Hello,

We are the robot team of a technical college and fight in the 30 lb class. We need a new radio-controlled, wheeled combat robot, built once for next season: one machine a year. Our students will maintain it. It should be a mid-priced machine. We would rather spend on what wins bouts than on looks.

The scales stop at 13.6 kg, ready to fight. It travels in our case, 900 x 720 x 400 mm inside, with every moving part at its furthest reach. Bouts last 3 minutes on a steel floor with steps of up to 3 mm at the seams. It should drive at 2 m/s or more. The weapon should deliver hits of at least 1 kJ and be ready again within 5 seconds.

It will be thrown about. Reckon with landings at 15 g, a rearward shove of 150 N on one wheel, and 170 g sideways when a full hit lands. The battery must stay put through that, and through 100 g downward. The frame should stay straight enough to go on fighting.

The event's rules ask for a mechanical weapon lock that holds whichever way up the robot lies, power switches worked from outside, a lamp for each switch, and a stop when the radio signal is lost. Between bouts we have 20 minutes to change a battery or a wheel drive with hand tools.

Please use our 75 MHz receiver (55 x 32 x 18 mm, 4.8 V) and a 26 V main supply, which suits our chargers.

The college workshop has saws, presses, lathes, mills, printers, welding sets for most metals and an electronics bench. Local firms do casting, moulding, sheet cutting and folding, gear cutting, heat treatment, grinding and plating.

Regards,
The robot team

The designer's answer:

**What the hits and landings ask for**

A full hit at 170 g puts 13.6 kg x 9.81 x 170 = 22.7 kN through the weapon's mounting. I estimate 63 N of weight on the wheels and 70 N on a nose support. At 15 g that makes about 500 N a wheel and 1,100 N at the nose. The 0.7 kg battery pulls with 1,200 N sideways and 700 N downward.

**1. A bar that turns flat under the nose**

A single-tooth bar of 210 mm radius stores the energy and hits low, where wheels are. An upright disc of that radius would stand at least 420 mm high, too tall for the case. A flat bar above the body would pass over low opponents.

The bar is 18 mm wear steel with a wide heel as counterweight. At 3,000 rpm the tooth runs at 0.21 x 314 = 66 m/s. The estimated inertia of 0.0234 kg m² gives 0.5 x 0.0234 x 314² = 1.15 kJ. In 20 mm it would store 1.28 kJ, but with 0.25 kg more the robot would weigh about 13.8 kg. A full hit bends it hardest across the first two bolt holes, about 177 mm from the tooth. The section modulus there is about 7,860 mm³: 22,700 x 177 / 7,860 = 511 MPa, against about 1,200 at yield.

The body leans 4 degrees nose down, so the tooth passes 8 mm above the floor in front.

**2. Small wheels, far out, on one arched strip**

The body must ride above the bar. Wheels centred on the body's rear joint, 119.5 mm up, would be 239 mm across and need 3.7 times the torque of 65 mm ones. Small wheels right beside the body would stand 162 mm apart. With 22 N of grip each (friction 0.7), they would turn the robot with 3.6 N m, but swinging the nose against the skid's 14 N of drag takes 14 x 0.389 = 5.4 N m. At 720 mm apart they give 15.8 N m.

One 4 mm spring-steel strip carries both drives and arches up to the body. A 150 N shove bends it at the outer bolt line, 309 mm from the tyre's middle. Two bolt holes leave 53.8 mm of height there: 150 x 309 / (53.8 x 4² / 6) = 323 MPa, against about 1,200 at yield. A 500 N landing bends it on edge to 500 x 309 / 2,560 = 60 MPa, and twist adds about 50 MPa of shear.

**3. Gearmotors that feel only torque**

Each tyre slips at 22 N x 0.0325 m = 0.7 N m, and the gearmotor is rated for 1 N m and peaks at 4. At 750 rpm the robot runs at 2.55 m/s.

A separate steel shaft runs in two flanged bushes in an aluminium block. The gearmotor's keyed shaft floats in a socket in its head, so landings bypass the gearbox. A 500 N landing stresses the 12 mm shaft at its shoulder to 500 x 17.8 / 170 = 52 MPa.

**4. A fixed axle, and a belt that may slip**

The bar's hub turns on two 32005 taper bearings on a standing 25 mm axle. A full hit acts 37 mm below the nose tube's lower end: 22,700 x 37 / 1,491 = 563 MPa, plus about 50 from the screw's pull. That calls for hardened and tempered 42CrMo4, with about 750 at yield. One M12 screw draws the axle up, and a sleeve between the cones takes the clamping load and sets the play.

A 1.2 kW, 8,000 rpm motor drives through a Z-section V-belt, datum diameters 40 and 105 mm. That turns its 1.4 N m into about 3.6. A toothed belt or gears would pass each hit back to the motor; this belt slips at 6 N m. A jack screw sets the tension. Ramping the throttle over 3 seconds takes 0.0234 x 314 / 3 = 2.4 N m, so the belt grips.

An acetal dome under the axle is the nose skid, shaped to ride over the seams.

**5. A narrow welded box in titanium**

Plates of 3 and 4 mm Ti-6Al-4V make a body 131 mm wide. The same plates in steel would add over 1 kg, which the limit doesn't leave. Grade 2 would be cheaper, but I estimate that a full hit would leave about 1 degree of twist in it. Ti-6Al-4V, as plate and as filler, yields at about three times the stress: 830 MPa against 275.

The axle's tube is welded to the top, the nose plate and a 4 mm support. Its socket is bored after welding, so distortion doesn't tilt the bar.

**6. Power, lock and lamps**

The 25.9 V, 3.7 Ah pack lies in a bent tray that is also its hatch. At 55 A for the weapon and 10 A for the drives, 3 minutes take 65 x 0.05 = 3.25 Ah. A 125 A fuse guards the pack.

One hex-key switch serves the weapon, the other the drives and radio. Two lamps for the weapon and one for the drives show which switch is on. All three controllers stop their motors when the signal fails.

The weapon controller stands on top, where a landing could short it, start a fire or keep the bar running. A vented hood of 1.5 mm aluminium covers it, its fan and its leads. A 15 g landing on the back brings 13.6 x 9.81 x 15 = 2,000 N. One end wall of the hood, taken as a hinged column 60 mm high, buckles at about 6,800 N. A drop on its back and the controller's heat under it are to be tested. The fan runs off the controller's supply terminals, with a 1 A fuse soldered into its red lead.

A ball lock pin enters one of 24 holes in a ring on the hub. Its balls catch behind the ring, so it can't fall out.

Drive leads pass through the side walls and polycarbonate pods, then along the strip in open clips. Plugs in the pod and on the strip free each drive. The receiver and its 4.8 V battery sit in the pods, outside the metal body.

**Making one of each**

- Body plates, strip, bar, belly cover, hatch and hood: laser-cut, which needs no tooling. Tabs locate the top plate; only the hatch and the hood are bent, and the hood's corners and feet are welded.
- Strip: cut from tempered stock, then plated and baked.
- Motor covers: sawn from square aluminium tube and drilled.
- Nose tube, lock guide, axle, hubs, pulley, sleeve, shafts, caps, tyres and skid: turned. Running seats are ground where they need it.
- Motor bracket, bearing blocks and acetal plates: milled. The bracket is cut to the width measured between the welded walls.
- Pods: formed over one shared tool.
- Bought: motors, bearings, bushes, belt, lock pin, fasteners, and the electrics except the lamp board.

**Putting it together**

1. Weld the body, bore the nose tube, bolt on the strip.
2. Build each drive in its square cover, then fix it with six screws.
3. Fit switches, lamps, fuse block and weapon controller with its fan, then the motor on its bracket from below.
4. Fit fuse, plug and drive controllers to the walls.
5. Grind the sleeve for 0.03 to 0.08 mm of play, draw up the spinner, fit skid and belt.
6. Fit receiver, pods, leads and lock pin, then the hood and the belly cover, and last the hatch with its pack.

The weapon controller is delivered with its fan off. The fan must go on before any run, so it is fitted in step 3, before the hood hides it.

**Check against the request**

- Mass 13.6 kg: not shown. Pieces 13.3 kg, fan and hood included, plus 0.2 kg of leads and welds make 13.5 kg. That leaves less than 0.1 kg in reserve; to be weighed. If it is over, a 17 mm bar would save about 0.12 kg and store 1.09 kJ.
- Case: met. 786 of 900 mm over the wheel caps, about 641 of 720 mm with the tooth forward, about 336 of 400 mm to the antenna's tip.
- Speed: 2.55 m/s by calculation; to be tested under load.
- Hit and recovery: 1.15 kJ in 3 s with the 18 mm bar, estimated; to be tested.
- Bout of 3 minutes: 3.25 of 3.7 Ah; to be tested.
- Floor steps: cleared standing level, with 7.1 mm under the strip and 8 mm under the tooth; driving over them is to be tested.
- Landings and shove: strip and shaft are well within yield; the whole drive, the skid and the hood are to be drop-tested.
- Battery at 170 and 100 g: foam collars, tray and straps to be tested.
- Frame after a full hit: its twist in this alloy is to be worked out, then tested. In grade 2 each hit might add about 1 degree of twist; Ti-6Al-4V yields at about three times the stress.
- Lock, switches, lamps: met. The pin's balls span 9.5 mm behind an 8.4 mm hole, both keys enter through the top plate, and each switch has its lamp. Signal stop: to be tested.
- Changes in 20 minutes: four screws, a plug and two straps for the battery, with the bar turned clear of the hatch, and six screws and a plug for a drive; to be timed.
- Receiver: met, with its 55 x 32 x 18 mm in the left pod, on 4.8 V.
- 26 V supply: met, with 25.9 V nominal. Fully charged, the pack gives 29.4 V; the maker must confirm that the 24 V weapon controller and its fan bear it.
- Cost: not costed, so a middle price isn't shown; plates, cutting and welding must be priced before release. Titanium is where the money goes.

Weak spots that stay open, for you to accept or refuse: the robot can't drive upside down. Over half its weight rides on the skid, which leaves about 30 N of push. A square hit on an unyielding wall can bend the arm, which calls for a wider arm or a spare bar.

One more holds up release:

- A bar that coasts down can injure whoever reaches in to lock it. The weapon controller is therefore a type that brakes its motor when the throttle closes or the signal fails. With the belt slipping at 6 N m, the stop takes at least 0.0234 x 314 / 6 = 1.2 s. The braking current, the controller's heat and the real run-down time still have to be worked out and tested. A thrown belt still leaves the bar coasting, so nobody may reach in until it stands still.

design.py (build123d, millimetres) builds the pieces and their assembly, and ends with product, the parts list, where each made piece names the folder of its shop programs. Its other words: bodies: what moves as one, the first standing still; joins: how the copies of a body hold; joints: a tree, each at 0 in the pose drawn; after: joints that move first; holds_by: the pair that keeps a setting, or hand, or load; couples: gears, screws, belts and cables; rolls: how it runs on the floor; cables: drawn only; order: each copy with the way it comes from, and how far; show: about six seconds of the product at work; comes_out: pulls right out; along: threaded on before the wire is fixed; yearly: how many are made in a year; spec: the ratings, loads, sizes and flows of such a product; drives: what moves each axis; tools: tool points with their payload. Part 1 of 3:

FILE: design.py
"""A 30 lb combat robot with two wheels on an arched strip and a bar spinner under its nose."""
import math

from build123d import *


# ---------------------------------------------------------------- stance
WHEEL_D = 65
WHEEL_R = WHEEL_D / 2
LEAN = 4  # the body leans nose down about the wheel axis; its sizes are given before that lean
SHEET, PLATE = 3, 4  # the two titanium thicknesses
CLEAR = {3: 3.4, 4: 4.5, 5: 5.5, 6: 6.6, 8: 9, 12: 13}  # clearance holes
PITCH = {3: 0.5, 4: 0.7, 5: 0.8, 6: 1, 8: 1.25, 10: 1.5, 12: 1.75}
SINK = {3: 6.72, 4: 8.96, 5: 11.2}  # countersinks for ISO 10642 heads
LEAD_IN = 0.5

# ---------------------------------------------------------------- welded body
BODY_W = 131
INNER_W = BODY_W - 2 * SHEET
TOP_Z, BELLY_Z, SKIRT_Z, CHIN_Z = 189, 87, 81, 84
TOP_REAR, TOP_FRONT = 2, 376
SHOULDER_X, SHOULDER_Z = -30, 150  # where the sloping rear opening ends
SKIRT_REAR, SKIRT_FRONT, CHIN_X = 194, 256, 325  # the skirt is the lobe under the motor slots
NOSE_ANGLE, CHIN_ANGLE, NOSE_TIP_R, NOSE_L = 39, 5, 4, 132
TAB_X, TAB_PITCH, TABS, TAB_L, TAB_PLAY = 65, 75, 4, 14, 0.2  # tabs locate the top plate for welding
RIB_X, RIB_TAB_Y, RIB_TAB_L = 139, 34, 20  # the cross rib's tabs lie flush in the top plate
RIB_H = 10
MOTOR_SLOT_X, MOTOR_SLOT_Z = 225, 126.5
MOTOR_SLOT_DX, MOTOR_SLOT_DZ, MOTOR_SLOT_L = 52, 45, 22
WIRE_HOLE_X, WIRE_HOLE_Z, WIRE_HOLE_D = 113, 148, 16
VENT_X, VENT_PITCH, VENT_ROWS, VENT_COLUMNS, VENT_D, VENT_CORNER_D = 31, 14.5, 4, 7, 7.5, 11.5
SPARE_HOLES, SPARE_D = [(16, 0), (16, 49), (16, -49), (90, 49), (90, -49)], 4.5
KEY_X, LEAD_X, PORT_Y, PORT_D = 118, 163, 50, 14  # ports for the switch keys and the supply leads
PORT_BORE = 11.5  # of the thin grommet round the supply leads
LAMP_X, LAMP_PITCH, LAMP_HOLE_D = 114, 8.5, 4
SWITCH_SCREW_X, SWITCH_SCREW_Y = 94, (-22.5, -4.5, 4.5, 22.5)
WINDOW_X, WINDOW_L, WINDOW_W, WINDOW_R = 278.5, 31, 88, 5
AXLE_X = 389
TUBE_D, TUBE_BOTTOM, TUBE_TOP, TUBE_PLAY = 38, 96, 192, 0.2
TUBE_MOUTH_D, TUBE_MOUTH_DEPTH, TUBE_SOCKET_DEPTH = 22, 34, 54  # depths
SUPPORT_Z, SUPPORT_REAR = 111, 355
SUPPORT_WINDOW_X, SUPPORT_WINDOW_L, SUPPORT_WINDOW_W = 437, 26, 90
LUG_X, LUG_W, LUG_L, LUG_HOLE = (-12, 46, 72, 181), 12, 22, 15
BELLY_T, BELLY_REAR, BELLY_SEAM, BELLY_FRONT, BELLY_W, BELLY_GAP = 2, -23, 65, 187, 123, 1  # cover behind the seam, battery hatch before it
HATCH_T, FLANGE_W, FLANGE_H, FLANGE_R = 3, 62, 48, 4  # the hatch has two upturned ends

# ---------------------------------------------------------------- strip and wheel drives, along the wheel axis from the middle
COVER_W, COVER_WALL, COVER_IN, COVER_L = 50.8, 3.2, 216, 127
BLOCK_W, BLOCK_IN, BLOCK_L = 44, 298, 43
BLOCK_OUT = BLOCK_IN + BLOCK_L
STRIP_X = -BLOCK_W / 2 - COVER_WALL  # the strip's front face
COVER_X = STRIP_X + COVER_W / 2
STRIP_T, STRIP_TIP, STRIP_KNEE, STRIP_CROWN, STRIP_LOW, STRIP_HIGH, STRIP_R = 4, 295, 220, 62, 86, 153, 20
BOLT_PITCH, BOLTS, BOLT_Z, BOLT_ROWS, STRIP_WASHER_T = 25.4, 5, 119.5, 33, 1.6
REAR_PLATE_H = 62
COVER_SCREW_AT, COVER_SCREW_PITCH, COVER_SCREW_ROWS = 255, 33, 34
NUT_BAR_L, NUT_BAR_W = 78, 10
BLOCK_SCREW_AT, BLOCK_SCREW_PITCH, BLOCK_SCREW_ROWS, BLOCK_TAP_DEPTH = 319, 31, 32, 13
GEARBOX_D, GEARBOX_L, GEARBOX_PCD, GEARBOX_BOSS_D, GEARBOX_BOSS_H, GEARBOX_TAP_DEPTH = 37, 26, 31, 24, 2.5, 7
DRIVE_CAN_D, DRIVE_CAN_L, DRIVE_TAG_X = 36, 50, 12
OUTPUT_D, OUTPUT_L, OUTPUT_KEY_AT = 10, 15, 307
SMALL_KEY_W, SMALL_KEY_L, SMALL_KEY_DEPTH, SMALL_KEYWAY = 3, 10, 1.8, 6.4  # DIN 6885, on the 10 mm shafts of all three motors
GEARBOX_SCREW_SINK_D, GEARBOX_SCREW_SINK = 6, 13
BUSH_BORE, BUSH_OD, BUSH_L, BUSH_FLANGE_D, BUSH_WALL, BUSH_FLOAT = 15, 17, 12, 23, 1, 0.2  # ISO 3547 flanged bushes; the float is at each flange
SHAFT_D, JOURNAL_D, SHAFT_END, SHAFT_HEAD_AT, SHAFT_HEAD_D, SHAFT_HEAD_L = 11.99, 14.97, 386, 301, 20, 14  # the journal is f7
SOCKET_D, SOCKET_DEPTH, CHIP_HOLE_D, CHIP_HOLE_AT, SHAFT_TAP_DEPTH = 10.2, 13, 4, 10, 14  # the gearmotor's shaft floats in the socket
RECESS_DEPTH = SHAFT_HEAD_AT + SHAFT_HEAD_L + BUSH_FLOAT + BUSH_WALL - BLOCK_IN
SHOULDER_AT = BLOCK_OUT + BUSH_WALL + BUSH_FLOAT
HUB_BORE, SPACER_BORE = 12, 12.1
WHEEL_KEY_AT, WHEEL_KEY_W, WHEEL_KEY_L, WHEEL_KEY_DEPTH, WHEEL_KEYWAY = 359, 4, 16, 2.5, 7.8  # DIN 6885
TYRE_AT, TYRE_W, TYRE_EDGE = 344.5, 31, 1
RIM_D, RIM_W, RIM_BOSS_D, RIM_BOSS_L = 40, 29.5, 22, 5
TYRE_BORE = RIM_D + 0.1  # with the bond line
CAP_AT = TYRE_AT + RIM_W + RIM_BOSS_L
CAP_D, CAP_L, CAP_BORE_DEPTH = 17, 14, 8
CLIP_Y, CLIP_PITCH, CLIP_DROP, CLIP_L, CLIP_W, CLIP_H, CLIP_WALL, CLIP_MOUTH = 112, 41, 11, 14, 12, 9, 1.5, 2
MOTOR_PLUG_L, MOTOR_PLUG_W, MOTOR_PLUG_T, STRIP_PLUG_Y = 20, 10, 6, CLIP_Y + 1.5 * CLIP_PITCH

# ---------------------------------------------------------------- weapon
BLADE_Z, BLADE_T = 50, 18
BLADE_W, HEEL_W, HEEL_R, BLADE_REACH = 74, 88, 136, 210
ARM_NECK, ARM_NECK_W, ARM_END, ARM_END_W, ARM_BLEND_R = 60, 50, 182, 22, 30
TOOTH_HOOK, TOOTH_BACK, TOOTH_RELIEF = 17, 204, 4
BLADE_BOLT_PCD, BLADE_BOLT_ANGLES, HUB_HOLE_PITCH, HUB_HOLE_D = 72, (30, 150, 210, 330), 30, 10
LOCK_Z, LOCK_HOLES, LOCK_HOLE_D, LOCK_MOUTH_D, LOCK_RING_BORE, LOCK_RING_TOP, LOCK_DRAW = 102, 24, 8.4, 10.4, 99, 109, 60  # the ring on the hub
BLADE_PARK = 180 / LOCK_HOLES  # locked with the long arm under the body
GUIDE_D, GUIDE_L, GUIDE_BORE, GUIDE_FLANGE_D, GUIDE_FLANGE_T = 12, 7.5, 8.1, 18, 3.5  # guide and ring fill the pin's grip but for 0.5
PIN_D, PIN_GRIP, PIN_TIP, PIN_BALL_D, PIN_OVER_BALLS, PIN_SHOULDER_D, PIN_SHOULDER_T = 8, 20, 8, 3, 9.5, 12, 2.5  # ball lock pin
HANDLE_L, HANDLE_W, HANDLE_H, BUTTON_D, BUTTON_TRAVEL, BALL_TRAVEL = 40, 15, 15, 8, 3, 0.8
PIN_NECK_D, PIN_NECK_L = 6, 4  # the handle is moulded round this neck
SPINDLE_D, BALL_Z = PIN_OVER_BALLS - 2 * PIN_BALL_D, -PIN_GRIP - PIN_BALL_D / 2
SPIGOT_D, SPIGOT_PLAY, HUB_FLANGE_D = 56, 0.04, 88
PULLEY_Z, PULLEY_W, SMALL_PITCH_D, LARGE_PITCH_D = 82, 14, 40, 105  # 40 is the least for a cogged Z belt
DATUM_W, ABOVE_DATUM, BELOW_DATUM, SMALL_GROOVE_ANGLE, LARGE_GROOVE_ANGLE = 8.5, 2, 7, 34, 38  # ISO 4183 grooves, Z section
BELT_Z, BELT_H, BELT_CENTRES = PULLEY_Z + PULLEY_W / 2, 6, 164  # datum length 562
TAPER_BORE, TAPER_OD, TAPER_T, TAPER_CUP_W, TAPER_PRESS, TAPER_RUNNING_GAP = 25, 47, 15, 11.5, 0.03, 0.06  # 32005
TAPER_RACE, TAPER_ROLLER_LEAN, TAPER_APEX, TAPER_ROLLER_AT, TAPER_ROLLERS, TAPER_ROLLER_L = 16, 14, -65.2, 74.4, 19, 10.2  # 32005
SHIELD_T, SHIELD_D, SHIELD_BORE = 1, 46.4, 25.3
LOWER_CUP_Z, UPPER_CUP_Z = BLADE_Z + SHIELD_T + TAPER_T, TUBE_BOTTOM - SHIELD_T - TAPER_T
HUB_SHOULDER_D, SLEEVE_D, SLEEVE_BORE = 41, 30, 25.1
SLEEVE_SPREAD = 0.04  # holds each cone off its cup: end play, and what pressing and clamping take up
SLEEVE_L = UPPER_CUP_Z - LOWER_CUP_Z + 2 * SLEEVE_SPREAD  # for bearings of nominal width; real ones need up to 0.7 more
SLEEVE_SPARE = 0.45  # left on each face, and ground off to suit the hub with its own bearings, for 0.03 to 0.08 of end play
AXLE_D, AXLE_TOP, AXLE_HEAD_D, AXLE_HEAD_L, AXLE_TAP_DEPTH = 24.99, 148, 36, 10, 29  # g6: the cones stand still, and slide on by hand
AXLE_BORE, AXLE_KEY, AXLE_KEY_DEPTH = 10.2, 10, 12  # a hexagon key holds the axle from below
AXLE_WASHER_D, AXLE_WASHER_T = 18, 2.5  # DIN 7980; the screw gets 45 N m, which the titanium under it bears
SKID_Z = BLADE_Z - AXLE_HEAD_L
SKID_D, SKID_DOME_R, SKID_CUP_D, SKID_CUP_H = 52, 50, AXLE_HEAD_D + 0.2, 3
SKID_SCREW_DY, SKID_SCREW_SINK_D, SKID_SCREW_GRIP, SKID_TAP_DEPTH = 27, 8, 4, 7.2
SKID_CENTRE_Z = WHEEL_R + (SKID_DOME_R - WHEEL_R + AXLE_X * math.sin(math.radians(LEAN))) / math.cos(math.radians(LEAN))  # the dome touches the floor
SKID_H = round(SKID_Z - SKID_CENTRE_Z + SKID_DOME_R, 2)
MOTOR_X = AXLE_X - BELT_CENTRES
BRACKET_Z, BRACKET_FLOOR, BRACKET_H, POST_L, POST_T = 99, 6, 50, 16, 10
BRACKET_L = MOTOR_SLOT_DX + POST_L
BRACKET_BOLT_DZ = MOTOR_SLOT_DZ - MOTOR_SLOT_L + CLEAR[6]  # the bolts lie in the slots' inner ends, which fixes the pulley's height
SLIDE_AFT, SLIDE_AHEAD = 10, 8  # the motor's travel
BRACKET_WINDOW_Y, BRACKET_WINDOW_L, BRACKET_WINDOW_W = 41, 48, 13
JACK_Z, JACK_L, JACK_LUG_X, JACK_LUG_T, JACK_LUG_W, JACK_LUG_H, JACK_ROOT_W = 12, 35, 41, 10, 16, 20, 50  # from the bracket's middle and underside
MOTOR_Z = BRACKET_Z + BRACKET_FLOOR
MOTOR_D, MOTOR_L, MOTOR_PILOT_D, MOTOR_SCREW_DY, MOTOR_TAP_DEPTH, MOTOR_WASHER_T = 64, 76, 22, 54, 11, 1  # a key reaches both screws beside the belt
MOTOR_SHAFT_D, MOTOR_COLLAR_D, MOTOR_TAG_Z = 10, 14, 44
PULLEY_RECESS_D, PULLEY_RECESS = 18, 2
CIRCLIP_T, CIRCLIP_LUG, CIRCLIP_B, CIRCLIP_HOLE, CIRCLIP_WIDE, CIRCLIP_GROOVE, CIRCLIP_GAP = 1, 3.3, 1.8, 1.5, 3, 9.6, 2.4  # DIN 471

# ---------------------------------------------------------------- pods and electrics
POD_X, POD_Z, POD_L, POD_H, POD_DEPTH, POD_DRAFT, POD_R, POD_EDGE_R, POD_WALL = 67, 137.5, 124, 89, 56, 8, 12, 4, 1.5
POD_FLANGE_L, POD_FLANGE_H, POD_SCREW_DX, POD_SCREW_DZ, POD_WASHER_T = 145, 93, 135, 50, 0.5  # flange and screws
POD_EXIT_OUT, POD_EXIT_D = 24, 12
POD_PLUG_X, POD_PLUG_Z = 91, 158
ANTENNA_X, ANTENNA_OUT, ANTENNA_D, ANTENNA_BORE, ANTENNA_Z, ANTENNA_L, ANTENNA_HOLE_D, ANTENNA_GRIP_D = 86, 45, 5, 3, 153, 190, 8, 4.8
FOAM_X, FOAM_Z, FOAM_L, FOAM_H, FOAM_T, FOAM_R, FOAM_EDGE_R = 63, 138, 78, 62, 38, 8, 5
CELLS_L, CELLS_W, FOAM_POCKET_R, FOAM_CHANNEL = 58, 29, 6, 8  # four AA cells
WHITE_X, WHITE_L, WHITE_W, WHITE_T, WHITE_R, WHITE_NOTCH_L, WHITE_NOTCH_Y = 218.5, 77, 124, 6, 13, 21, 38
WHITE_SCREWS = [(24.5, -48), (-24.5, 48)]
CONTROLLER_L, CONTROLLER_W, CONTROLLER_H, CONTROLLER_EAR = 64, 72, 15, 7
CONTROLLER_SCREWS = [(26, -29), (-26, 29)]
FAN_X, FAN_PITCH, FAN_W, FAN_H, FAN_HUB_D = -9, 32, 40, 10, 22
FAN_POST_D, FAN_POST_TOP, FAN_SCREW_L = 6, 37, 20  # the posts hold the fan clear of the capacitor
FAN_SCREW_Z = FAN_POST_TOP + FAN_H
HOOD_X, HOOD_L, HOOD_W, HOOD_H, HOOD_T, HOOD_FOOT, HOOD_SCREW_Y = 206, 108, 129, 62, 1.5, 12, 54  # over the weapon controller and its leads
HOOD_VENT_D, HOOD_VENT_PITCH, HOOD_SEAM_W, HOOD_SEAM_H = 5, 7.5, 8, 1  # the sides stand clear of the top plate's weld seams
FET_R, FET_PITCH, FET_W, FET_T, FET_H, FET_TAB_T, FET_TAB_H = 14, 6, 10, 3.2, 11, 1.3, 18
TERMINAL_X, TERMINAL_Y, TERMINAL_Z, TERMINAL_H = (-8, 6), 30, 9, 4
CAPACITOR_D, CAPACITOR_H, SERVO_SOCKET_X = 13, 21, 21
SWITCH_PLATE_X, SWITCH_PLATE_L, SWITCH_PLATE_W, SWITCH_PLATE_T, SWITCH_PLATE_R = 110, 50, 122, 8, 5
SWITCH_PLATE_Z = TOP_Z - SHEET - SWITCH_PLATE_T
SWITCH_L, SWITCH_W, SWITCH_H, SWITCH_SCREW_DX, SWITCH_KEY_D, SWITCH_KEY_HOLE_D, SWITCH_STUD_L = 30, 20, 20, 22, 8, 10, 6
SWITCH_TAP_DEPTH, SWITCH_TAG_Y, SWITCH_TAG_L = 8, 3, 2  # the tags are those of the second, light pole
BOARD_L, BOARD_W, BOARD_T, BOARD_R, BOARD_SCREW_DY, BOARD_HOLE_D, BOARD_GAP, LAMP_SLOT_W = 34, 48, 1.6, 2, 40, 3.2, 8, 8
BOARD_PLUG_Y, BOARD_PLUG_PITCH = 10, 2.5  # JST XH, three poles, on the underside
PIPE_D, PIPE_L, PIPE_HEAD_D = 3.9, 9, 5  # light pipes, from the lamps' tips to domes on the top plate
PACK_X, PACK_L, PACK_W, PACK_H, PACK_R = 126, 80, 104, 46, 3
COLLAR_L, COLLAR_W, COLLAR_T, COLLARS = 92, 122, 10, 3  # foam round the pack, between the hatch's flanges and the side walls
PAD_T, PAD_L, PAD_W, PAD_R = 3, 52, 32, 3
TRAY_Z = BELLY_Z + BELLY_T  # the lugs' underside
HATCH_Z = TRAY_Z - HATCH_T
STRAP_Y, STRAP_W, STRAP_T, STRAP_SLOT_L, STRAP_SLOT_Z = 14, 15, 1.5, 17, 39
ESC_X, ESC_Z, ESC_L, ESC_W, ESC_H, ESC_FIN_H = 28, 114, 56, 36, 12, 9
ESC_LEAD_X, ESC_LEAD_PITCH, ESC_BOSS_H = 23, 7, 2
JUNCTION_X, JUNCTION_Z, JUNCTION_L, JUNCTION_W, JUNCTION_H, JUNCTION_PITCH = 40, 144, 60, 20, 18, 20
PLUG_X, PLUG_Z, PLUG_L, PLUG_W, PLUG_H, PLUG_PITCH = 26, 147, 40, 16, 26, 12
FUSE_X, FUSE_Z, FUSE_L, FUSE_W, FUSE_H = 40, 166, 60, 18, 22
FUSE_BLOCK_X, FUSE_BLOCK_L, FUSE_BLOCK_W, FUSE_BLOCK_H, FUSE_BLOCK_PITCH, FUSE_OUTLET_DROP = 163, 34, 66, 24, 18, 20  # the outlets lie below the cross rib
RADIO_PLUG_X, RADIO_PLUG_Z, RADIO_PLUG_L, RADIO_PLUG_W, RADIO_PLUG_T = 111, 120, 20, 6, 4
RECEIVER_X, RECEIVER_Z, RECEIVER_L, RECEIVER_W, RECEIVER_T = 52, 119, 55, 32, 18

UPWARD = (Align.CENTER, Align.CENTER, Align.MIN)
CUT = Mode.SUBTRACT
SIDES = (-1, 1)  # right, left


def sin(degrees):
    return math.sin(math.radians(degrees))


def cos(degrees):
    return math.cos(math.radians(degrees))


def tan(degrees):
    return math.tan(math.radians(degrees))


def grid(dx, dy, x=0, y=0):
    """The four corners of a hole pattern about x, y."""
    return [(x + i * dx / 2, y + j * dy / 2) for i in SIDES for j in SIDES]


def round_bar(d, z0, z1, mode=Mode.ADD):
    """A cylinder from z0 to z1, at the current locations."""
    with Locations((0, 0, z0)):
        Cylinder(d / 2, z1 - z0, align=UPWARD, mode=mode)


def rims(builder, *circles):
    """The circular edges with the given (diameter, height)."""
    return [e for e in builder.edges().filter_by(GeomType.CIRCLE)
            if any(abs(2 * e.radius - d) < 1e-3 and abs(e.arc_center.Z - z) < 1e-3 for d, z in circles)]


def corners(sketch, *points):
    """The sketch's corners nearest to the given points."""
    return [sketch.vertices().sort_by_distance((*p, 0))[0] for p in points]


def v_width(angle, above):
    """The width of a Z groove at a height above its datum circle."""
    return DATUM_W + 2 * above * tan(angle / 2)


def v_section(pitch_d, angle, below=BELOW_DATUM):
    """The section of a Z groove, or of the belt in it, in the XZ plane about z = 0."""
    half = [(pitch_d / 2 + above, v_width(angle, above) / 2) for above in (-below, ABOVE_DATUM)]
    return Plane.XZ * Face(Wire.make_polygon([(r, -z) for r, z in half] + half[::-1]))


# ---------------------------------------------------------------- patterns that two pieces share
TAB_XS = [TAB_X + k * TAB_PITCH for k in range(TABS)]
STRIP_BOLTS = [((k - (BOLTS - 1) / 2) * BOLT_PITCH, BOLT_Z + row * BOLT_ROWS / 2) for row in SIDES for k in range(BOLTS)]
COVER_SCREWS = [(COVER_SCREW_AT + k * COVER_SCREW_PITCH, row * COVER_SCREW_ROWS / 2) for k in (-1, 0, 1) for row in SIDES]
BLOCK_SCREWS = grid(BLOCK_SCREW_PITCH, BLOCK_SCREW_ROWS, BLOCK_SCREW_AT)
GEARBOX_SCREWS = [(GEARBOX_PCD / 2 * cos(a), GEARBOX_PCD / 2 * sin(a)) for a in range(0, 360, 90)]
POD_SCREWS = grid(POD_SCREW_DX, POD_SCREW_DZ)
BELLY_SCREWS = [(x, side * (INNER_W / 2 - LUG_HOLE)) for side in SIDES for x in LUG_X]
BELLY_COVER_SCREWS, HATCH_SCREWS = [p for p in BELLY_SCREWS if p[0] < BELLY_SEAM], [p for p in BELLY_SCREWS if p[0] > BELLY_SEAM]
BLADE_BOLTS = [(BLADE_BOLT_PCD / 2 * cos(a), BLADE_BOLT_PCD / 2 * sin(a)) for a in BLADE_BOLT_ANGLES]
HUB_HOLES = [(BLADE_BOLT_PCD / 2 * cos(a), BLADE_BOLT_PCD / 2 * sin(a)) for a in range(0, 360, HUB_HOLE_PITCH) if a not in BLADE_BOLT_ANGLES]
BRACKET_BOLTS = grid(MOTOR_SLOT_DX, BRACKET_BOLT_DZ, 0, MOTOR_SLOT_Z - BRACKET_Z)
SKID_SCREWS = [(0, side * SKID_SCREW_DY / 2) for side in SIDES]
RIB_TABS = [side * RIB_TAB_Y for side in SIDES]
MOTOR_SCREWS = [(0, side * MOTOR_SCREW_DY / 2) for side in SIDES]
SWITCH_SCREWS = grid(SWITCH_SCREW_DX, 2 * PORT_Y, KEY_X)
BOARD_SCREWS = [(0, side * BOARD_SCREW_DY / 2) for side in SIDES]
LAMPS = [(k * LAMP_PITCH, 0) for k in (-1, 0, 1)]
FAN_POSTS = grid(FAN_PITCH, FAN_PITCH, FAN_X)
HOOD_SCREWS = grid(HOOD_L + HOOD_FOOT, 2 * HOOD_SCREW_Y)
FETS = [Pos(FAN_X, 0, CONTROLLER_H) * Rot(0, 0, a) * Pos(FET_R, k * FET_PITCH) for a in range(0, 360, 90) for k in (-1, 0, 1)]
LOCK_MOUTHS = [Rot(0, 0, 360 * k / LOCK_HOLES - BLADE_PARK) * Pos(LARGE_PITCH_D / 2 + ABOVE_DATUM, 0, LOCK_Z - BLADE_Z) * Rot(0, 90, 0) for k in range(LOCK_HOLES)]
POD_EXIT = Pos(-POD_L / 2 + POD_EXIT_OUT * tan(POD_DRAFT), 0, POD_EXIT_OUT) * Rot(0, POD_DRAFT - 90, 0)  # z points out of the rear wall
POD_MAST = Pos(ANTENNA_X - POD_X, -POD_H / 2 + ANTENNA_OUT * tan(POD_DRAFT), ANTENNA_OUT) * Rot(90 - POD_DRAFT, 0, 0)  # z points out of the roof


# ---------------------------------------------------------------- welded body
def make_side_wall():
    """Flat: x along the body, y its height."""
    def rear_x(z):  # the rear edge stands upright when the body leans
        return STRIP_X / cos(LEAN) - (z - WHEEL_R) * tan(LEAN)

    tip_x = (TOP_Z - CHIN_Z + TOP_FRONT * tan(NOSE_ANGLE) + CHIN_X * tan(CHIN_ANGLE)) / (tan(NOSE_ANGLE) + tan(CHIN_ANGLE))
    tip = (tip_x, CHIN_Z + (tip_x - CHIN_X) * tan(CHIN_ANGLE))
    skirt = [(SKIRT_REAR - (BELLY_Z - SKIRT_Z), BELLY_Z), (SKIRT_REAR, SKIRT_Z), (SKIRT_FRONT, SKIRT_Z), (SKIRT_FRONT + (CHIN_Z - SKIRT_Z), CHIN_Z)]
    with BuildPart() as wall:
        with BuildSketch() as outline:
            Polygon((rear_x(BELLY_Z), BELLY_Z), *skirt, (CHIN_X, CHIN_Z), tip,
                    (TOP_FRONT, TOP_Z), (TOP_REAR, TOP_Z), (SHOULDER_X, SHOULDER_Z), (rear_x(SHOULDER_Z), SHOULDER_Z), align=None)
            fillet(corners(outline, tip), NOSE_TIP_R)
            with Locations([(x, TOP_Z) for x in TAB_XS]):
                Rectangle(TAB_L + TAB_PLAY, 2 * SHEET, mode=CUT)
            with Locations(grid(MOTOR_SLOT_DX, MOTOR_SLOT_DZ, MOTOR_SLOT_X, MOTOR_SLOT_Z)):
                SlotOverall(MOTOR_SLOT_L, CLEAR[6], rotation=90, mode=CUT)
            with Locations((WIRE_HOLE_X, WIRE_HOLE_Z)):
                Circle(WIRE_HOLE_D / 2, mode=CUT)
        extrude(amount=SHEET)
        with Locations((POD_X, POD_Z)), Locations(POD_SCREWS):
            round_bar(3, 0, SHEET, CUT)  # M3
    return wall.part


def make_left_wall():
    """The same wall, with a hole for the lock pin's guide."""
    plain = make_side_wall()
    with BuildPart() as wall:
        add(plain)
        with Locations((AXLE_X, LOCK_Z)):
            round_bar(GUIDE_D + TUBE_PLAY, 0, SHEET, CUT)
    return wall.part


def make_lock_guide():
    """z = 0 is the wall's outer face; the mouth funnels the lock pin in."""
    with BuildPart() as guide:
        round_bar(GUIDE_D, -GUIDE_L, 0)
        round_bar(GUIDE_FLANGE_D, 0, GUIDE_FLANGE_T)
        chamfer(rims(guide, (GUIDE_D, -GUIDE_L), (GUIDE_FLANGE_D, GUIDE_FLANGE_T)), LEAD_IN)
        with Locations((0, 0, GUIDE_FLANGE_T)):
            CounterSinkHole(GUIDE_BORE / 2, LOCK_MOUTH_D / 2, GUIDE_L + GUIDE_FLANGE_T, 90)
    return guide.part


def make_cross_rib():
    """Flat: x across the body; y = 0 is the top plate's underside."""
    with BuildPart() as rib:
        with BuildSketch():
            Rectangle(INNER_W, RIB_H, align=(Align.CENTER, Align.MAX))
            with Locations([(y, 0) for y in RIB_TABS]):
                Rectangle(RIB_TAB_L, 2 * SHEET)
        extrude(amount=SHEET)
    return rib.part


def make_top_plate():
    front = TOP_FRONT - SHEET * sin(NOSE_ANGLE)  # leaves a vee for the weld to the nose plate
    vent_y = (VENT_COLUMNS - 1) / 2 * VENT_PITCH
    with BuildPart() as plate:
        with BuildSketch():
            with Locations(((TOP_REAR + front) / 2, 0)):
                Rectangle(front - TOP_REAR, INNER_W)
            with Locations([(x, 0) for x in TAB_XS]):
                Rectangle(TAB_L, BODY_W)
            with Locations((AXLE_X, 0)):
                Circle((TUBE_D + TUBE_PLAY) / 2, mode=CUT)
            with Locations((VENT_X + (VENT_ROWS - 1) / 2 * VENT_PITCH, 0)), GridLocations(VENT_PITCH, VENT_PITCH, VENT_ROWS, VENT_COLUMNS):
                Circle(VENT_D / 2, mode=CUT)
            with Locations((VENT_X, vent_y), (VENT_X, -vent_y)):
                Circle(VENT_CORNER_D / 2, mode=CUT)
            with Locations(SPARE_HOLES):
                Circle(SPARE_D / 2, mode=CUT)
            with Locations([(x, side * PORT_Y) for x in (KEY_X, LEAD_X) for side in SIDES]):
                Circle(PORT_D / 2, mode=CUT)
            with Locations((LAMP_X, 0)), Locations(LAMPS):
                Circle(LAMP_HOLE_D / 2, mode=CUT)
            with Locations([(SWITCH_SCREW_X, y) for y in SWITCH_SCREW_Y] + [(WHITE_X + x, y) for x, y in WHITE_SCREWS]):
                Circle(CLEAR[4] / 2, mode=CUT)
            with Locations([(RIB_X, y) for y in RIB_TABS]):
                Rectangle(SHEET + TAB_PLAY, RIB_TAB_L + TAB_PLAY, mode=CUT)
            with Locations((WINDOW_X, 0)):
                RectangleRounded(WINDOW_L, WINDOW_W, WINDOW_R, mode=CUT)
            with Locations((WHITE_X, PORT_Y)):
                Circle(WIRE_HOLE_D / 2, mode=CUT)  # for the motor's leads
        extrude(amount=SHEET)
        with Locations((HOOD_X, 0)), Locations(HOOD_SCREWS):
            round_bar(4, 0, SHEET, CUT)  # M4
        with Locations((WHITE_X, 0)), Locations(CONTROLLER_SCREWS):
            round_bar(3, 0, SHEET, CUT)  # M3
    return plate.part


def make_nose_plate():
    """Flat: x runs down the slope. The square-cut notch clears the upright tube on both faces."""
    r = (TUBE_D + TUBE_PLAY) / 2
    near, shift = (AXLE_X - TOP_FRONT) / cos(NOSE_ANGLE), SHEET * tan(NOSE_ANGLE)
    with BuildPart() as plate:
        with BuildSketch():
            with Locations((NOSE_L / 2, 0)):
                Rectangle(NOSE_L, INNER_W)
            with Locations((near, 0), (near + shift, 0)):
                Ellipse(r / cos(NOSE_ANGLE), r, mode=CUT)
            with Locations((near + shift / 2, 0)):
                Rectangle(shift, 2 * r, mode=CUT)
        extrude(amount=SHEET)
    return plate.part


def make_rear_plate():
    with BuildPart() as plate:
        with BuildSketch():
            with Locations((0, BOLT_Z + 1)):
                Rectangle(INNER_W, REAR_PLATE_H)
            with Locations(STRIP_BOLTS):
                Circle(CLEAR[6] / 2, mode=CUT)
        extrude(amount=PLATE)
    return plate.part


def make_axle_support():
    """Ties the nose tube's lower end to both walls and to the nose plate."""
    front = TOP_FRONT + (TOP_Z - SHEET / cos(NOSE_ANGLE) - SUPPORT_Z - PLATE) / tan(NOSE_ANGLE)
    with BuildPart() as plate:
        with BuildSketch():
            with Locations(((SUPPORT_REAR + front) / 2, 0)):
                Rectangle(front - SUPPORT_REAR, INNER_W)
            with Locations((AXLE_X, 0)):
                Circle((TUBE_D + TUBE_PLAY) / 2, mode=CUT)
            with Locations((SUPPORT_WINDOW_X, 0)):
                RectangleRounded(SUPPORT_WINDOW_L, SUPPORT_WINDOW_W, 10, mode=CUT)
        extrude(amount=PLATE)
    return plate.part


def make_belly_lug():
    """The hole is the origin; the end at +x is welded to the wall."""
    with BuildPart() as lug:
        with BuildSketch() as outline:
            with Locations((LUG_HOLE - LUG_L / 2, 0)):
                Rectangle(LUG_L, LUG_W)
            fillet(outline.vertices().group_by(Axis.X)[0], 4)
        extrude(amount=PLATE)
        round_bar(4, 0, PLATE, CUT)  # M4
    return lug.part


def make_nose_tube():
    length = TUBE_TOP - TUBE_BOTTOM
    with BuildPart() as tube:
        round_bar(TUBE_D, 0, length)
        round_bar(CLEAR[12], 0, length, CUT)
        round_bar(TUBE_MOUTH_D, length - TUBE_MOUTH_DEPTH, length, CUT)
        round_bar(TAPER_BORE, 0, TUBE_SOCKET_DEPTH, CUT)  # H7 for the axle
        chamfer(rims(tube, (TUBE_D, 0), (TUBE_D, length), (TUBE_MOUTH_D, length), (TAPER_BORE, 0)), LEAD_IN)
    return tube.part


def make_belly_cover():
    """A bare lid under the electrics; its tongue reaches to the hatch's rear flange."""
    front, tongue = BELLY_SEAM - BELLY_GAP / 2, PACK_X - COLLAR_L / 2 - HATCH_T - BELLY_GAP
    with BuildPart() as cover:
        with BuildSketch():
            with Locations(((BELLY_REAR + front) / 2, 0)):
                RectangleRounded(front - BELLY_REAR, BELLY_W, 3)
            with Locations((front, 0)):
                RectangleRounded(2 * (tongue - front), FLANGE_W, 3)
            with Locations(BELLY_COVER_SCREWS):
                Circle(CLEAR[4] / 2, mode=CUT)
        extrude(amount=BELLY_T)
    return cover.part


def make_battery_hatch():
    """A tray that drops out with the pack. Its flanges stop the pack and take the straps; the front one shuts off the weapon bay."""
    rear, flat = BELLY_SEAM + BELLY_GAP / 2, COLLAR_L - 2 * FLANGE_R
    with BuildPart() as hatch:
        with BuildSketch():
            with Locations(((rear + BELLY_FRONT) / 2, 0)):
                RectangleRounded(BELLY_FRONT - rear, BELLY_W, 3)
            with Locations(HATCH_SCREWS):
                Circle(CLEAR[4] / 2, mode=CUT)
            with Locations([(PACK_X + end * flat, 0) for end in SIDES]):
                Rectangle(flat, FLANGE_W + 2 * HATCH_T, mode=CUT)
            with Locations(grid(flat, FLANGE_W + HATCH_T, PACK_X)):
                SlotCenterToCenter(HATCH_T, HATCH_T, mode=CUT)  # bend reliefs
        extrude(amount=HATCH_T)
        with BuildSketch(Plane.XZ):
            with Locations((PACK_X, FLANGE_H)):
                RectangleRounded(COLLAR_L + 2 * HATCH_T, 2 * FLANGE_H, FLANGE_R + HATCH_T)
                RectangleRounded(COLLAR_L, 2 * (FLANGE_H - HATCH_T), FLANGE_R, mode=CUT)
                Rectangle(2 * COLLAR_L, FLANGE_H, align=(Align.CENTER, Align.MIN), mode=CUT)
        extrude(amount=FLANGE_W / 2, both=True)
        with BuildSketch(Plane.YZ.offset(PACK_X)):
            with Locations([(side * STRAP_Y, STRAP_SLOT_Z) for side in SIDES]):
                SlotCenterToCenter(STRAP_SLOT_L, 2 * STRAP_T)
        extrude(amount=COLLAR_L, both=True, mode=CUT)
    return hatch.part


# ---------------------------------------------------------------- strip and wheel drives
def make_rear_strip():
    """Flat: x across the robot, y the height above the floor."""
    low, high = WHEEL_R - COVER_W / 2, WHEEL_R + COVER_W / 2
    half = [(STRIP_CROWN, STRIP_LOW), (STRIP_KNEE, low), (STRIP_TIP, low), (STRIP_TIP, high), (STRIP_KNEE, high), (STRIP_CROWN, STRIP_HIGH)]
    points = half + [(-x, y) for x, y in half[::-1]]
    with BuildPart() as strip:
        with BuildSketch() as outline:
            Polygon(*points, align=None)
            fillet(corners(outline, *[p for p in points if abs(p[0]) < STRIP_TIP]), STRIP_R)
            fillet(corners(outline, *[p for p in points if abs(p[0]) == STRIP_TIP]), 3)
            with Locations(STRIP_BOLTS):
                Circle(CLEAR[6] / 2, mode=CUT)
            with Locations([(side * out, WHEEL_R + up) for side in SIDES for out, up in COVER_SCREWS]):
                Circle(CLEAR[4] / 2, mode=CUT)
        extrude(amount=STRIP_T)
    return strip.part


def make_motor_cover():
    """Like all drive pieces: z runs outward along the wheel axis, x forward."""
    with BuildPart() as cover:
        with BuildSketch():
            Rectangle(COVER_W, COVER_W)
            Rectangle(COVER_W - 2 * COVER_WALL, COVER_W - 2 * COVER_WALL, mode=CUT)
        extrude(amount=COVER_L)
        with Locations([Pos(-COVER_W / 2, up, out - COVER_IN) * Rot(0, -90, 0) for out, up in COVER_SCREWS]):
            Hole(CLEAR[4] / 2, COVER_WALL + 1)
        with Locations([Pos(-COVER_W / 2, up, out - COVER_IN) * Rot(0, -90, 0) for out, up in BLOCK_SCREWS]):
            CounterSinkHole(CLEAR[4] / 2, SINK[4] / 2, COVER_WALL + 1, 90)
    return cover.part


def make_nut_bar():
    """Slides into a rear corner of the motor cover, flush with its mouth, and takes one row of its screws."""
    with BuildPart() as bar:
        with BuildSketch():
            RectangleRounded(NUT_BAR_L, NUT_BAR_W, 1)
        extrude(amount=PLATE)
        with GridLocations(COVER_SCREW_PITCH, 0, 3, 1):
            round_bar(4, 0, PLATE, CUT)  # M4
    return bar.part


def make_bearing_block():
    with BuildPart() as block:
        Box(BLOCK_W, BLOCK_W, BLOCK_L, align=UPWARD)
        round_bar(BUSH_OD, 0, BLOCK_L, CUT)  # H7 for both bushes
        round_bar(GEARBOX_BOSS_D, 0, RECESS_DEPTH, CUT)  # H7 for the gearbox pilot
        chamfer(rims(block, (BUSH_OD, RECESS_DEPTH), (BUSH_OD, BLOCK_L)), BUSH_WALL)
        chamfer(rims(block, (GEARBOX_BOSS_D, 0)), LEAD_IN)
        chamfer(block.faces().sort_by(Axis.Z)[0].outer_wire().edges(), LEAD_IN)
        with Locations([(x, y, BLOCK_L) for x, y in GEARBOX_SCREWS]):
            CounterBoreHole(CLEAR[3] / 2, GEARBOX_SCREW_SINK_D / 2, GEARBOX_SCREW_SINK, BLOCK_L)
        with Locations([Pos(-BLOCK_W / 2, up, out - BLOCK_IN) * Rot(0, -90, 0) for out, up in BLOCK_SCREWS]):
            Hole(4 / 2, BLOCK_TAP_DEPTH)  # M4
    return block.part


def make_wheel_shaft():
    """Keyed at both ends. Its head and the spacer bear on the bushes' flanges, so the gearmotor feels nothing but torque."""
    length, shoulder = SHAFT_END - SHAFT_HEAD_AT, SHOULDER_AT - SHAFT_HEAD_AT
    with BuildPart() as shaft:
        round_bar(SHAFT_HEAD_D, 0, SHAFT_HEAD_L)
        round_bar(JOURNAL_D, SHAFT_HEAD_L, shoulder)
        round_bar(SHAFT_D, shoulder, length)
        round_bar(SOCKET_D, 0, SOCKET_DEPTH, CUT)
        round_bar(5, length - SHAFT_TAP_DEPTH, length, CUT)  # M5
        chamfer(rims(shaft, (SHAFT_HEAD_D, 0), (SHAFT_D, length), (SOCKET_D, 0)), LEAD_IN)
        chamfer(rims(shaft, (JOURNAL_D, shoulder)), 0.3)
        with Locations(Pos(0, 0, CHIP_HOLE_AT) * Rot(0, 90, 0)):
            round_bar(CHIP_HOLE_D, 0, SHAFT_HEAD_D, CUT)  # the socket's keyway runs out here
        Box(SMALL_KEYWAY, SMALL_KEY_W, CHIP_HOLE_AT, align=(Align.MIN, Align.CENTER, Align.MIN), mode=CUT)
        with BuildSketch(Plane.YZ.offset(HUB_BORE / 2 - WHEEL_KEY_DEPTH)):
            with Locations((0, WHEEL_KEY_AT - SHAFT_HEAD_AT)):
                SlotOverall(WHEEL_KEY_L, WHEEL_KEY_W, rotation=90)
        extrude(amount=WHEEL_KEY_W, mode=CUT)
    return shaft.part


def make_bearing_spacer():
    """Clamped between the shaft's shoulder and the hub; it takes blows on the wheel's cap into the outer bush's flange."""
    with BuildPart() as spacer:
        round_bar(BUSH_FLANGE_D, 0, TYRE_AT - SHOULDER_AT)
        round_bar(SPACER_BORE, 0, TYRE_AT - SHOULDER_AT, CUT)
    return spacer.part


def make_wheel_hub():
    end = RIM_W + RIM_BOSS_L
    with BuildPart() as hub:
        round_bar(RIM_D, 0, RIM_W)
        round_bar(RIM_BOSS_D, RIM_W, end)
        round_bar(HUB_BORE, 0, end, CUT)  # H7
        chamfer(rims(hub, (RIM_D, 0), (RIM_D, RIM_W), (RIM_BOSS_D, end), (HUB_BORE, 0)), LEAD_IN)
        with BuildSketch():
            Rectangle(WHEEL_KEYWAY, WHEEL_KEY_W, align=(Align.MIN, Align.CENTER))
        extrude(amount=end, mode=CUT)
    return hub.part


def make_tyre():
    with BuildPart() as tyre:
        round_bar(WHEEL_D, 0, TYRE_W)
        chamfer(tyre.edges().filter_by(GeomType.CIRCLE), TYRE_EDGE)
        round_bar(TYRE_BORE, 0, TYRE_W, CUT)
    return tyre.part


def make_wheel_cap():
    with BuildPart() as cap:
        round_bar(CAP_D, 0, CAP_L)
        round_bar(SPACER_BORE, 0, CAP_BORE_DEPTH, CUT)
        chamfer(rims(cap, (CAP_D, 0), (CAP_D, CAP_L)), LEAD_IN)
        with Locations((0, 0, CAP_L)):
            CounterSinkHole(CLEAR[5] / 2, SINK[5] / 2, CAP_L, 90)
    return cap.part


# ---------------------------------------------------------------- weapon
def make_blade():
    """A single-tooth bar, balanced by its wide heel; seen from above it turns clockwise."""
    flank = [(HEEL_R + 1, -HEEL_W / 2), (0, -BLADE_W / 2), (-ARM_NECK, -ARM_NECK_W / 2)]
    tooth = [(-TOOTH_BACK, -ARM_END_W / 2), (-math.sqrt(BLADE_REACH ** 2 - TOOTH_HOOK ** 2), TOOTH_HOOK), (-ARM_END, ARM_END_W / 2)]
    with BuildPart() as blade:
        with BuildSketch() as outline:
            Circle(HEEL_R)
            with Locations((-BLADE_REACH / 2, 0)):
                Rectangle(BLADE_REACH, HEEL_W)
            Polygon(*[(x, -y) for x, y in flank], *tooth[::-1], *flank[::-1], align=None, mode=Mode.INTERSECT)
            fillet(corners(outline, flank[2], (-ARM_NECK, ARM_NECK_W / 2), tooth[2], flank[1], (0, BLADE_W / 2)), ARM_BLEND_R)
            fillet(corners(outline, tooth[0], (HEEL_R, HEEL_W), (HEEL_R, -HEEL_W)), TOOTH_RELIEF)
            Circle(SPIGOT_D / 2, mode=CUT)
            with Locations(BLADE_BOLTS):
                Circle(CLEAR[8] / 2, mode=CUT)
        extrude(amount=BLADE_T)
        chamfer(rims(blade, (SPIGOT_D, BLADE_T)), 1)
    return blade.part


def make_blade_hub():
    """Bearing housing, large pulley and lock ring in one; z = 0 is the blade's underside."""
    rim_d, rim_z, top, ring_top = LARGE_PITCH_D + 2 * ABOVE_DATUM, PULLEY_Z - BLADE_Z, PULLEY_Z + PULLEY_W - BLADE_Z, LOCK_RING_TOP - BLADE_Z
    seat_d = TAPER_OD - TAPER_PRESS  # N7 for the 32005 cups
    with BuildPart() as hub:
        round_bar(SPIGOT_D - SPIGOT_PLAY, 0, BLADE_T)
        round_bar(HUB_FLANGE_D, BLADE_T, rim_z)
        round_bar(rim_d, rim_z, ring_top)
        round_bar(LOCK_RING_BORE, top, ring_top, CUT)
        round_bar(HUB_SHOULDER_D, 0, top, CUT)
        round_bar(seat_d, 0, LOWER_CUP_Z - BLADE_Z, CUT)
        round_bar(seat_d, UPPER_CUP_Z - BLADE_Z, top, CUT)
        chamfer(rims(hub, (SPIGOT_D - SPIGOT_PLAY, 0), (HUB_FLANGE_D, BLADE_T), (rim_d, rim_z), (rim_d, ring_top), (LOCK_RING_BORE, ring_top), (seat_d, 0), (seat_d, top)), LEAD_IN)
        revolve(Pos(0, 0, BELT_Z - BLADE_Z) * v_section(LARGE_PITCH_D, LARGE_GROOVE_ANGLE), Axis.Z, mode=CUT)
        with Locations(BLADE_BOLTS):
            round_bar(8, BLADE_T, top, CUT)  # M8
        with Locations(HUB_HOLES):
            round_bar(HUB_HOLE_D, BLADE_T, top, CUT)  # to lighten it
        with Locations(LOCK_MOUTHS), Locations((0, 0, LEAD_IN)):
            CounterSinkHole(LOCK_HOLE_D / 2, LOCK_MOUTH_D / 2 + LEAD_IN, rim_d - LOCK_RING_BORE, 90)
    return hub.part


def make_axle():
    """z = 0 is the shoulder under the lower bearing."""
    length = AXLE_TOP - BLADE_Z
    with BuildPart() as axle:
        round_bar(AXLE_HEAD_D, -AXLE_HEAD_L, 0)
        round_bar(AXLE_D, 0, length)
        chamfer(rims(axle, (AXLE_HEAD_D, -AXLE_HEAD_L), (AXLE_D, length)), LEAD_IN)
        round_bar(AXLE_BORE, -AXLE_HEAD_L, length, CUT)
        round_bar(12, length - AXLE_TAP_DEPTH, length, CUT)  # M12
        hex_socket(AXLE_KEY, AXLE_KEY_DEPTH - AXLE_HEAD_L, AXLE_KEY_DEPTH)
        with Locations(SKID_SCREWS):
            round_bar(4, -AXLE_HEAD_L, SKID_TAP_DEPTH - AXLE_HEAD_L, CUT)  # M4
    return axle.part


def make_axle_sleeve(spare=0):
    """Takes the axle screw's load between the cones, inside their cages; its length sets the bearings' play."""
    with BuildPart() as sleeve:
        round_bar(SLEEVE_D, -spare, SLEEVE_L + spare)
        round_bar(SLEEVE_BORE, -spare, SLEEVE_L + spare, CUT)
    return sleeve.part


def make_dust_shield():
    with BuildPart() as shield:
        round_bar(SHIELD_D, 0, SHIELD_T)
        round_bar(SHIELD_BORE, 0, SHIELD_T, CUT)
    return shield.part


def make_skid():
    """A shallow dome that rides over floor seams. z = 0 is the face that seats under the axle; the rim round the axle's head takes the side blows."""
    with BuildPart() as skid:
        with Locations((0, 0, SKID_DOME_R - SKID_H)):
            Sphere(SKID_DOME_R)
        round_bar(SKID_D, -SKID_H - 1, SKID_CUP_H, Mode.INTERSECT)
        round_bar(SKID_CUP_D, 0, SKID_CUP_H, CUT)
        chamfer(rims(skid, (SKID_D, SKID_CUP_H), (SKID_CUP_D, SKID_CUP_H)), LEAD_IN)
        with Locations(SKID_SCREWS):
            round_bar(CLEAR[4], -SKID_H, 0, CUT)
            round_bar(SKID_SCREW_SINK_D, -SKID_H, -SKID_SCREW_GRIP, CUT)
    return skid.part


def make_motor_bracket():
    """A floor on four tapped posts, milled to the width measured between the welded walls. A jack screw in its lug pushes the motor aft along the slots."""
    half = [(-BRACKET_L / 2, INNER_W / 2), (BRACKET_L / 2, INNER_W / 2), (BRACKET_L / 2, JACK_ROOT_W / 2), (JACK_LUG_X + JACK_LUG_T, JACK_LUG_W / 2)]
    between = INNER_W - 2 * POST_T
    with BuildPart() as bracket:
        with BuildSketch() as outline:
            Polygon(*[(x, -y) for x, y in half], *half[::-1], align=None)
            fillet(corners(outline, *[(BRACKET_L / 2, side * JACK_ROOT_W / 2) for side in SIDES]), 12)
        extrude(amount=BRACKET_H)
        with Locations((0, 0, BRACKET_FLOOR)):
            Box(2 * JACK_LUG_X, between, BRACKET_H, align=UPWARD, mode=CUT)
            Box(BRACKET_L - 2 * POST_L, INNER_W, BRACKET_H, align=UPWARD, mode=CUT)
        with Locations((JACK_LUG_X, 0, JACK_LUG_H)):
            Box(2 * JACK_LUG_T, between, BRACKET_H, align=UPWARD, mode=CUT)
        with BuildSketch():
            with Locations(((SLIDE_AHEAD - SLIDE_AFT) / 2, 0)):
                SlotCenterToCenter(SLIDE_AHEAD + SLIDE_AFT, MOTOR_PILOT_D + 0.2)
                with Locations(MOTOR_SCREWS):
                    SlotCenterToCenter(SLIDE_AHEAD + SLIDE_AFT, CLEAR[5])
            with Locations([(0, side * BRACKET_WINDOW_Y) for side in SIDES]):
                SlotOverall(BRACKET_WINDOW_L, BRACKET_WINDOW_W)  # for the motor's air
        extrude(amount=BRACKET_FLOOR, mode=CUT)
        with BuildSketch(Plane.XZ):
            with Locations(BRACKET_BOLTS):
                Circle(6 / 2)  # M6
        extrude(amount=INNER_W, both=True, mode=CUT)
        with Locations(Pos(JACK_LUG_X, 0, JACK_Z) * Rot(0, 90, 0)):
            round_bar(6, 0, JACK_LUG_T, CUT)  # M6
    return bracket.part


def make_motor_pulley():
    rim_d = SMALL_PITCH_D + 2 * ABOVE_DATUM
    with BuildPart() as pulley:
        round_bar(rim_d, 0, PULLEY_W)
        round_bar(MOTOR_SHAFT_D, 0, PULLEY_W, CUT)  # H7
        round_bar(PULLEY_RECESS_D, 0, PULLEY_RECESS, CUT)
        chamfer(rims(pulley, (rim_d, 0), (rim_d, PULLEY_W), (MOTOR_SHAFT_D, PULLEY_W)), LEAD_IN)
        revolve(Pos(0, 0, PULLEY_W / 2) * v_section(SMALL_PITCH_D, SMALL_GROOVE_ANGLE), Axis.Z, mode=CUT)
        with BuildSketch():
            Rectangle(SMALL_KEYWAY, SMALL_KEY_W, align=(Align.MIN, Align.CENTER))
        extrude(amount=PULLEY_W, mode=CUT)
    return pulley.part

# ---------------------------------------------------------------- pods and mounts
def pod_form(inset):
    """The pod's tapered tub, smaller all round by inset; z runs out from the side wall."""
    side = inset / cos(POD_DRAFT)
    with BuildPart() as tub:
        for z in (0, POD_DEPTH - inset):
            less = side + z * tan(POD_DRAFT)
            with BuildSketch(Plane.XY.offset(z)):
                RectangleRounded(POD_L - 2 * less, POD_H - 2 * less, POD_R + 2 - less)
        loft()
        fillet(tub.faces().sort_by(Axis.Z)[-1].edges(), POD_EDGE_R - inset)
    return tub.part


def make_right_pod():
    outside, inside = pod_form(0), pod_form(POD_WALL)
    with BuildPart() as pod:
        Box(POD_FLANGE_L, POD_FLANGE_H, POD_WALL, align=UPWARD)
        add(outside)
        add(inside, mode=CUT)
        with Locations(POD_SCREWS):
            round_bar(CLEAR[3], 0, POD_WALL, CUT)
        with Locations(POD_EXIT):
            round_bar(POD_EXIT_D, -2 * POD_WALL, 1, CUT)
    return pod.part


def make_left_pod():
    """The same forming, with a hole for the antenna."""
    plain = make_right_pod()
    with BuildPart() as pod:
        add(plain)
        with Locations(POD_MAST):
            round_bar(ANTENNA_HOLE_D, -2 * POD_WALL, 1, CUT)
    return pod.part


def make_antenna_tube():
    with BuildPart() as tube:
        round_bar(ANTENNA_D, 0, ANTENNA_L)
        round_bar(ANTENNA_BORE, 0, ANTENNA_L, CUT)
    return tube.part


def make_foam_wrap():
    with BuildPart() as foam:
        with BuildSketch():
            RectangleRounded(FOAM_L, FOAM_H, FOAM_R)
        extrude(amount=FOAM_T)
        fillet(foam.faces().sort_by(Axis.Z)[-1].edges(), FOAM_EDGE_R)
        with BuildSketch():
            RectangleRounded(CELLS_L, CELLS_W, FOAM_POCKET_R)
        extrude(amount=CELLS_W, mode=CUT)
        Box(FOAM_L / 2, FOAM_CHANNEL, FOAM_CHANNEL, align=(Align.MIN, Align.CENTER, Align.MIN), mode=CUT)  # for the lead
    return foam.part


def make_pad(length=PAD_L, width=PAD_W):
    with BuildPart() as pad:
        with BuildSketch():
            RectangleRounded(length, width, PAD_R)
        extrude(amount=PAD_T)
    return pad.part


def make_battery_pad():
    return make_pad(COLLAR_L - 2 * FLANGE_R, COLLAR_W)


def make_battery_collar():
    with BuildPart() as collar:
        with BuildSketch():
            RectangleRounded(COLLAR_L, COLLAR_W, PAD_R)
            RectangleRounded(PACK_L, PACK_W, PACK_R, mode=CUT)
        extrude(amount=COLLAR_T)
    return collar.part


def make_controller_plate():
    """The white plate under the weapon controller: four lobes, with a notch for the leads on each side."""
    with BuildPart() as plate:
        with BuildSketch() as outline:
            Rectangle(WHITE_L, WHITE_W)
            with Locations([(0, side * WHITE_W / 2) for side in SIDES]):
                RectangleRounded(WHITE_NOTCH_L, WHITE_W - 2 * WHITE_NOTCH_Y, 6, mode=CUT)
            fillet(outline.vertices().filter_by(lambda v: abs(abs(v.Y) - WHITE_W / 2) < 1e-3), WHITE_R)
        extrude(amount=WHITE_T)
        with Locations([(x, y, WHITE_T) for x, y in WHITE_SCREWS]):
            CounterSinkHole(CLEAR[4] / 2, SINK[4] / 2, WHITE_T, 90)
        with Locations(CONTROLLER_SCREWS):
            round_bar(CLEAR[3], 0, WHITE_T, CUT)
    return plate.part


def hood_form(inset):
    """The hood's folded box, smaller all round by inset."""
    with BuildPart() as box:
        Box(HOOD_L - 2 * inset, HOOD_W - 2 * inset, HOOD_H - inset, align=UPWARD)
        fillet(box.faces().sort_by(Axis.Z)[-1].edges(), 2 * HOOD_T - inset)
    return box.part


def make_controller_hood():
    """Keeps landings off the weapon controller. z = 0 is the top plate's face; air enters over the fan and leaves through the sides."""
    outside, inside = hood_form(0), hood_form(HOOD_T)
    with BuildPart() as hood:
        with Locations([(0, side * HOOD_SCREW_Y) for side in SIDES]):
            Box(HOOD_L + 2 * HOOD_FOOT, HOOD_FOOT, HOOD_T, align=UPWARD)  # the feet, once the inside is cut
        add(outside)
        add(inside, mode=CUT)
        with Locations([(0, side * HOOD_W / 2) for side in SIDES]):
            Box(HOOD_L, HOOD_SEAM_W, HOOD_SEAM_H, align=UPWARD, mode=CUT)
        with BuildSketch():
            with Locations((WHITE_X + FAN_X - HOOD_X, 0)), GridLocations(HOOD_VENT_PITCH, HOOD_VENT_PITCH, 6, 6):
                Circle(HOOD_VENT_D / 2)
        extrude(amount=HOOD_H, mode=CUT)
        with BuildSketch(Plane.XZ):
            with Locations((0, HOOD_H / 2)), GridLocations(HOOD_VENT_PITCH, HOOD_VENT_PITCH, 10, 2):
                Circle(HOOD_VENT_D / 2)
        extrude(amount=HOOD_W, both=True, mode=CUT)
        with Locations(HOOD_SCREWS):
            round_bar(CLEAR[4], 0, HOOD_T, CUT)
    return hood.part


def make_switch_plate():
    """Hangs under the top plate and carries both switches and the lamp board."""
    with BuildPart() as plate:
        with BuildSketch():
            with Locations((SWITCH_PLATE_X, 0)):
                RectangleRounded(SWITCH_PLATE_L, SWITCH_PLATE_W, SWITCH_PLATE_R)
            with Locations([(KEY_X, side * PORT_Y) for side in SIDES]):
                Circle(SWITCH_KEY_HOLE_D / 2, mode=CUT)
            with Locations((LAMP_X, 0)):
                SlotCenterToCenter(2 * LAMP_PITCH, LAMP_SLOT_W, mode=CUT)
        extrude(amount=SWITCH_PLATE_T)
        with Locations([(x, y, SWITCH_PLATE_T) for x, y in SWITCH_SCREWS]):
            CounterSinkHole(CLEAR[3] / 2, SINK[3] / 2, SWITCH_PLATE_T, 90)
        with Locations([(SWITCH_SCREW_X, y) for y in SWITCH_SCREW_Y]):
            round_bar(4, 0, SWITCH_PLATE_T, CUT)  # M4
        with Locations((LAMP_X, 0)), Locations(BOARD_SCREWS):
            round_bar(3, 0, SWITCH_PLATE_T, CUT)  # M3
    return plate.part


def make_lamp_board():
    with BuildPart() as board:
        with BuildSketch():
            RectangleRounded(BOARD_L, BOARD_W, BOARD_R)
            with Locations(BOARD_SCREWS):
                Circle(BOARD_HOLE_D / 2, mode=CUT)
        extrude(amount=BOARD_T)
    return board.part


# ---------------------------------------------------------------- bought units
def make_gearbox():
    """z = 0 is the mounting face of the gearmotor."""
    with BuildPart() as box:
        round_bar(GEARBOX_D, -GEARBOX_L, 0)
        chamfer(box.edges().filter_by(GeomType.CIRCLE), 0.4)
        round_bar(GEARBOX_BOSS_D - 0.05, 0, GEARBOX_BOSS_H)
        round_bar(OUTPUT_D + 0.1, -GEARBOX_TAP_DEPTH, GEARBOX_BOSS_H, CUT)
        with Locations(GEARBOX_SCREWS):
            round_bar(3, -GEARBOX_TAP_DEPTH, 0, CUT)
    return box.part


def make_drive_motor():
    end = -GEARBOX_L - DRIVE_CAN_L
    with BuildPart() as motor:
        round_bar(DRIVE_CAN_D, end, -GEARBOX_L)
        fillet(rims(motor, (DRIVE_CAN_D, end)), 1)
        round_bar(DRIVE_CAN_D + 1, end + 10, end + 40)  # flux ring
        round_bar(12, end - 3, end)  # rear bearing
        with Locations([(side * DRIVE_TAG_X, 0, end - 5) for side in SIDES]):
            Box(0.8, 4.8, 5, align=UPWARD)  # terminals
    return motor.part


def make_gearbox_shaft():
    with BuildPart() as shaft:
        round_bar(OUTPUT_D - 0.02, -GEARBOX_TAP_DEPTH, OUTPUT_L)
        chamfer(shaft.edges().group_by(Axis.Z)[-1], 0.4)
        with BuildSketch(Plane.YZ.offset(OUTPUT_D / 2 - SMALL_KEY_DEPTH)):
            with Locations((0, OUTPUT_KEY_AT - BLOCK_IN)):
                SlotOverall(SMALL_KEY_L, SMALL_KEY_W, rotation=90)
        extrude(amount=SMALL_KEY_W, mode=CUT)
    return shaft.part


def make_wheel_bush():
    """z = 0 is the face of the flange that seats on the block."""
    with BuildPart() as bush:
        round_bar(BUSH_OD, BUSH_WALL - BUSH_L, 0)
        chamfer(rims(bush, (BUSH_OD, BUSH_WALL - BUSH_L)), 0.3)
        round_bar(BUSH_FLANGE_D, 0, BUSH_WALL)
        round_bar(BUSH_BORE, -BUSH_L, BUSH_WALL, CUT)
        fillet(rims(bush, (BUSH_BORE, BUSH_WALL)), 0.9 * BUSH_WALL)
    return bush.part
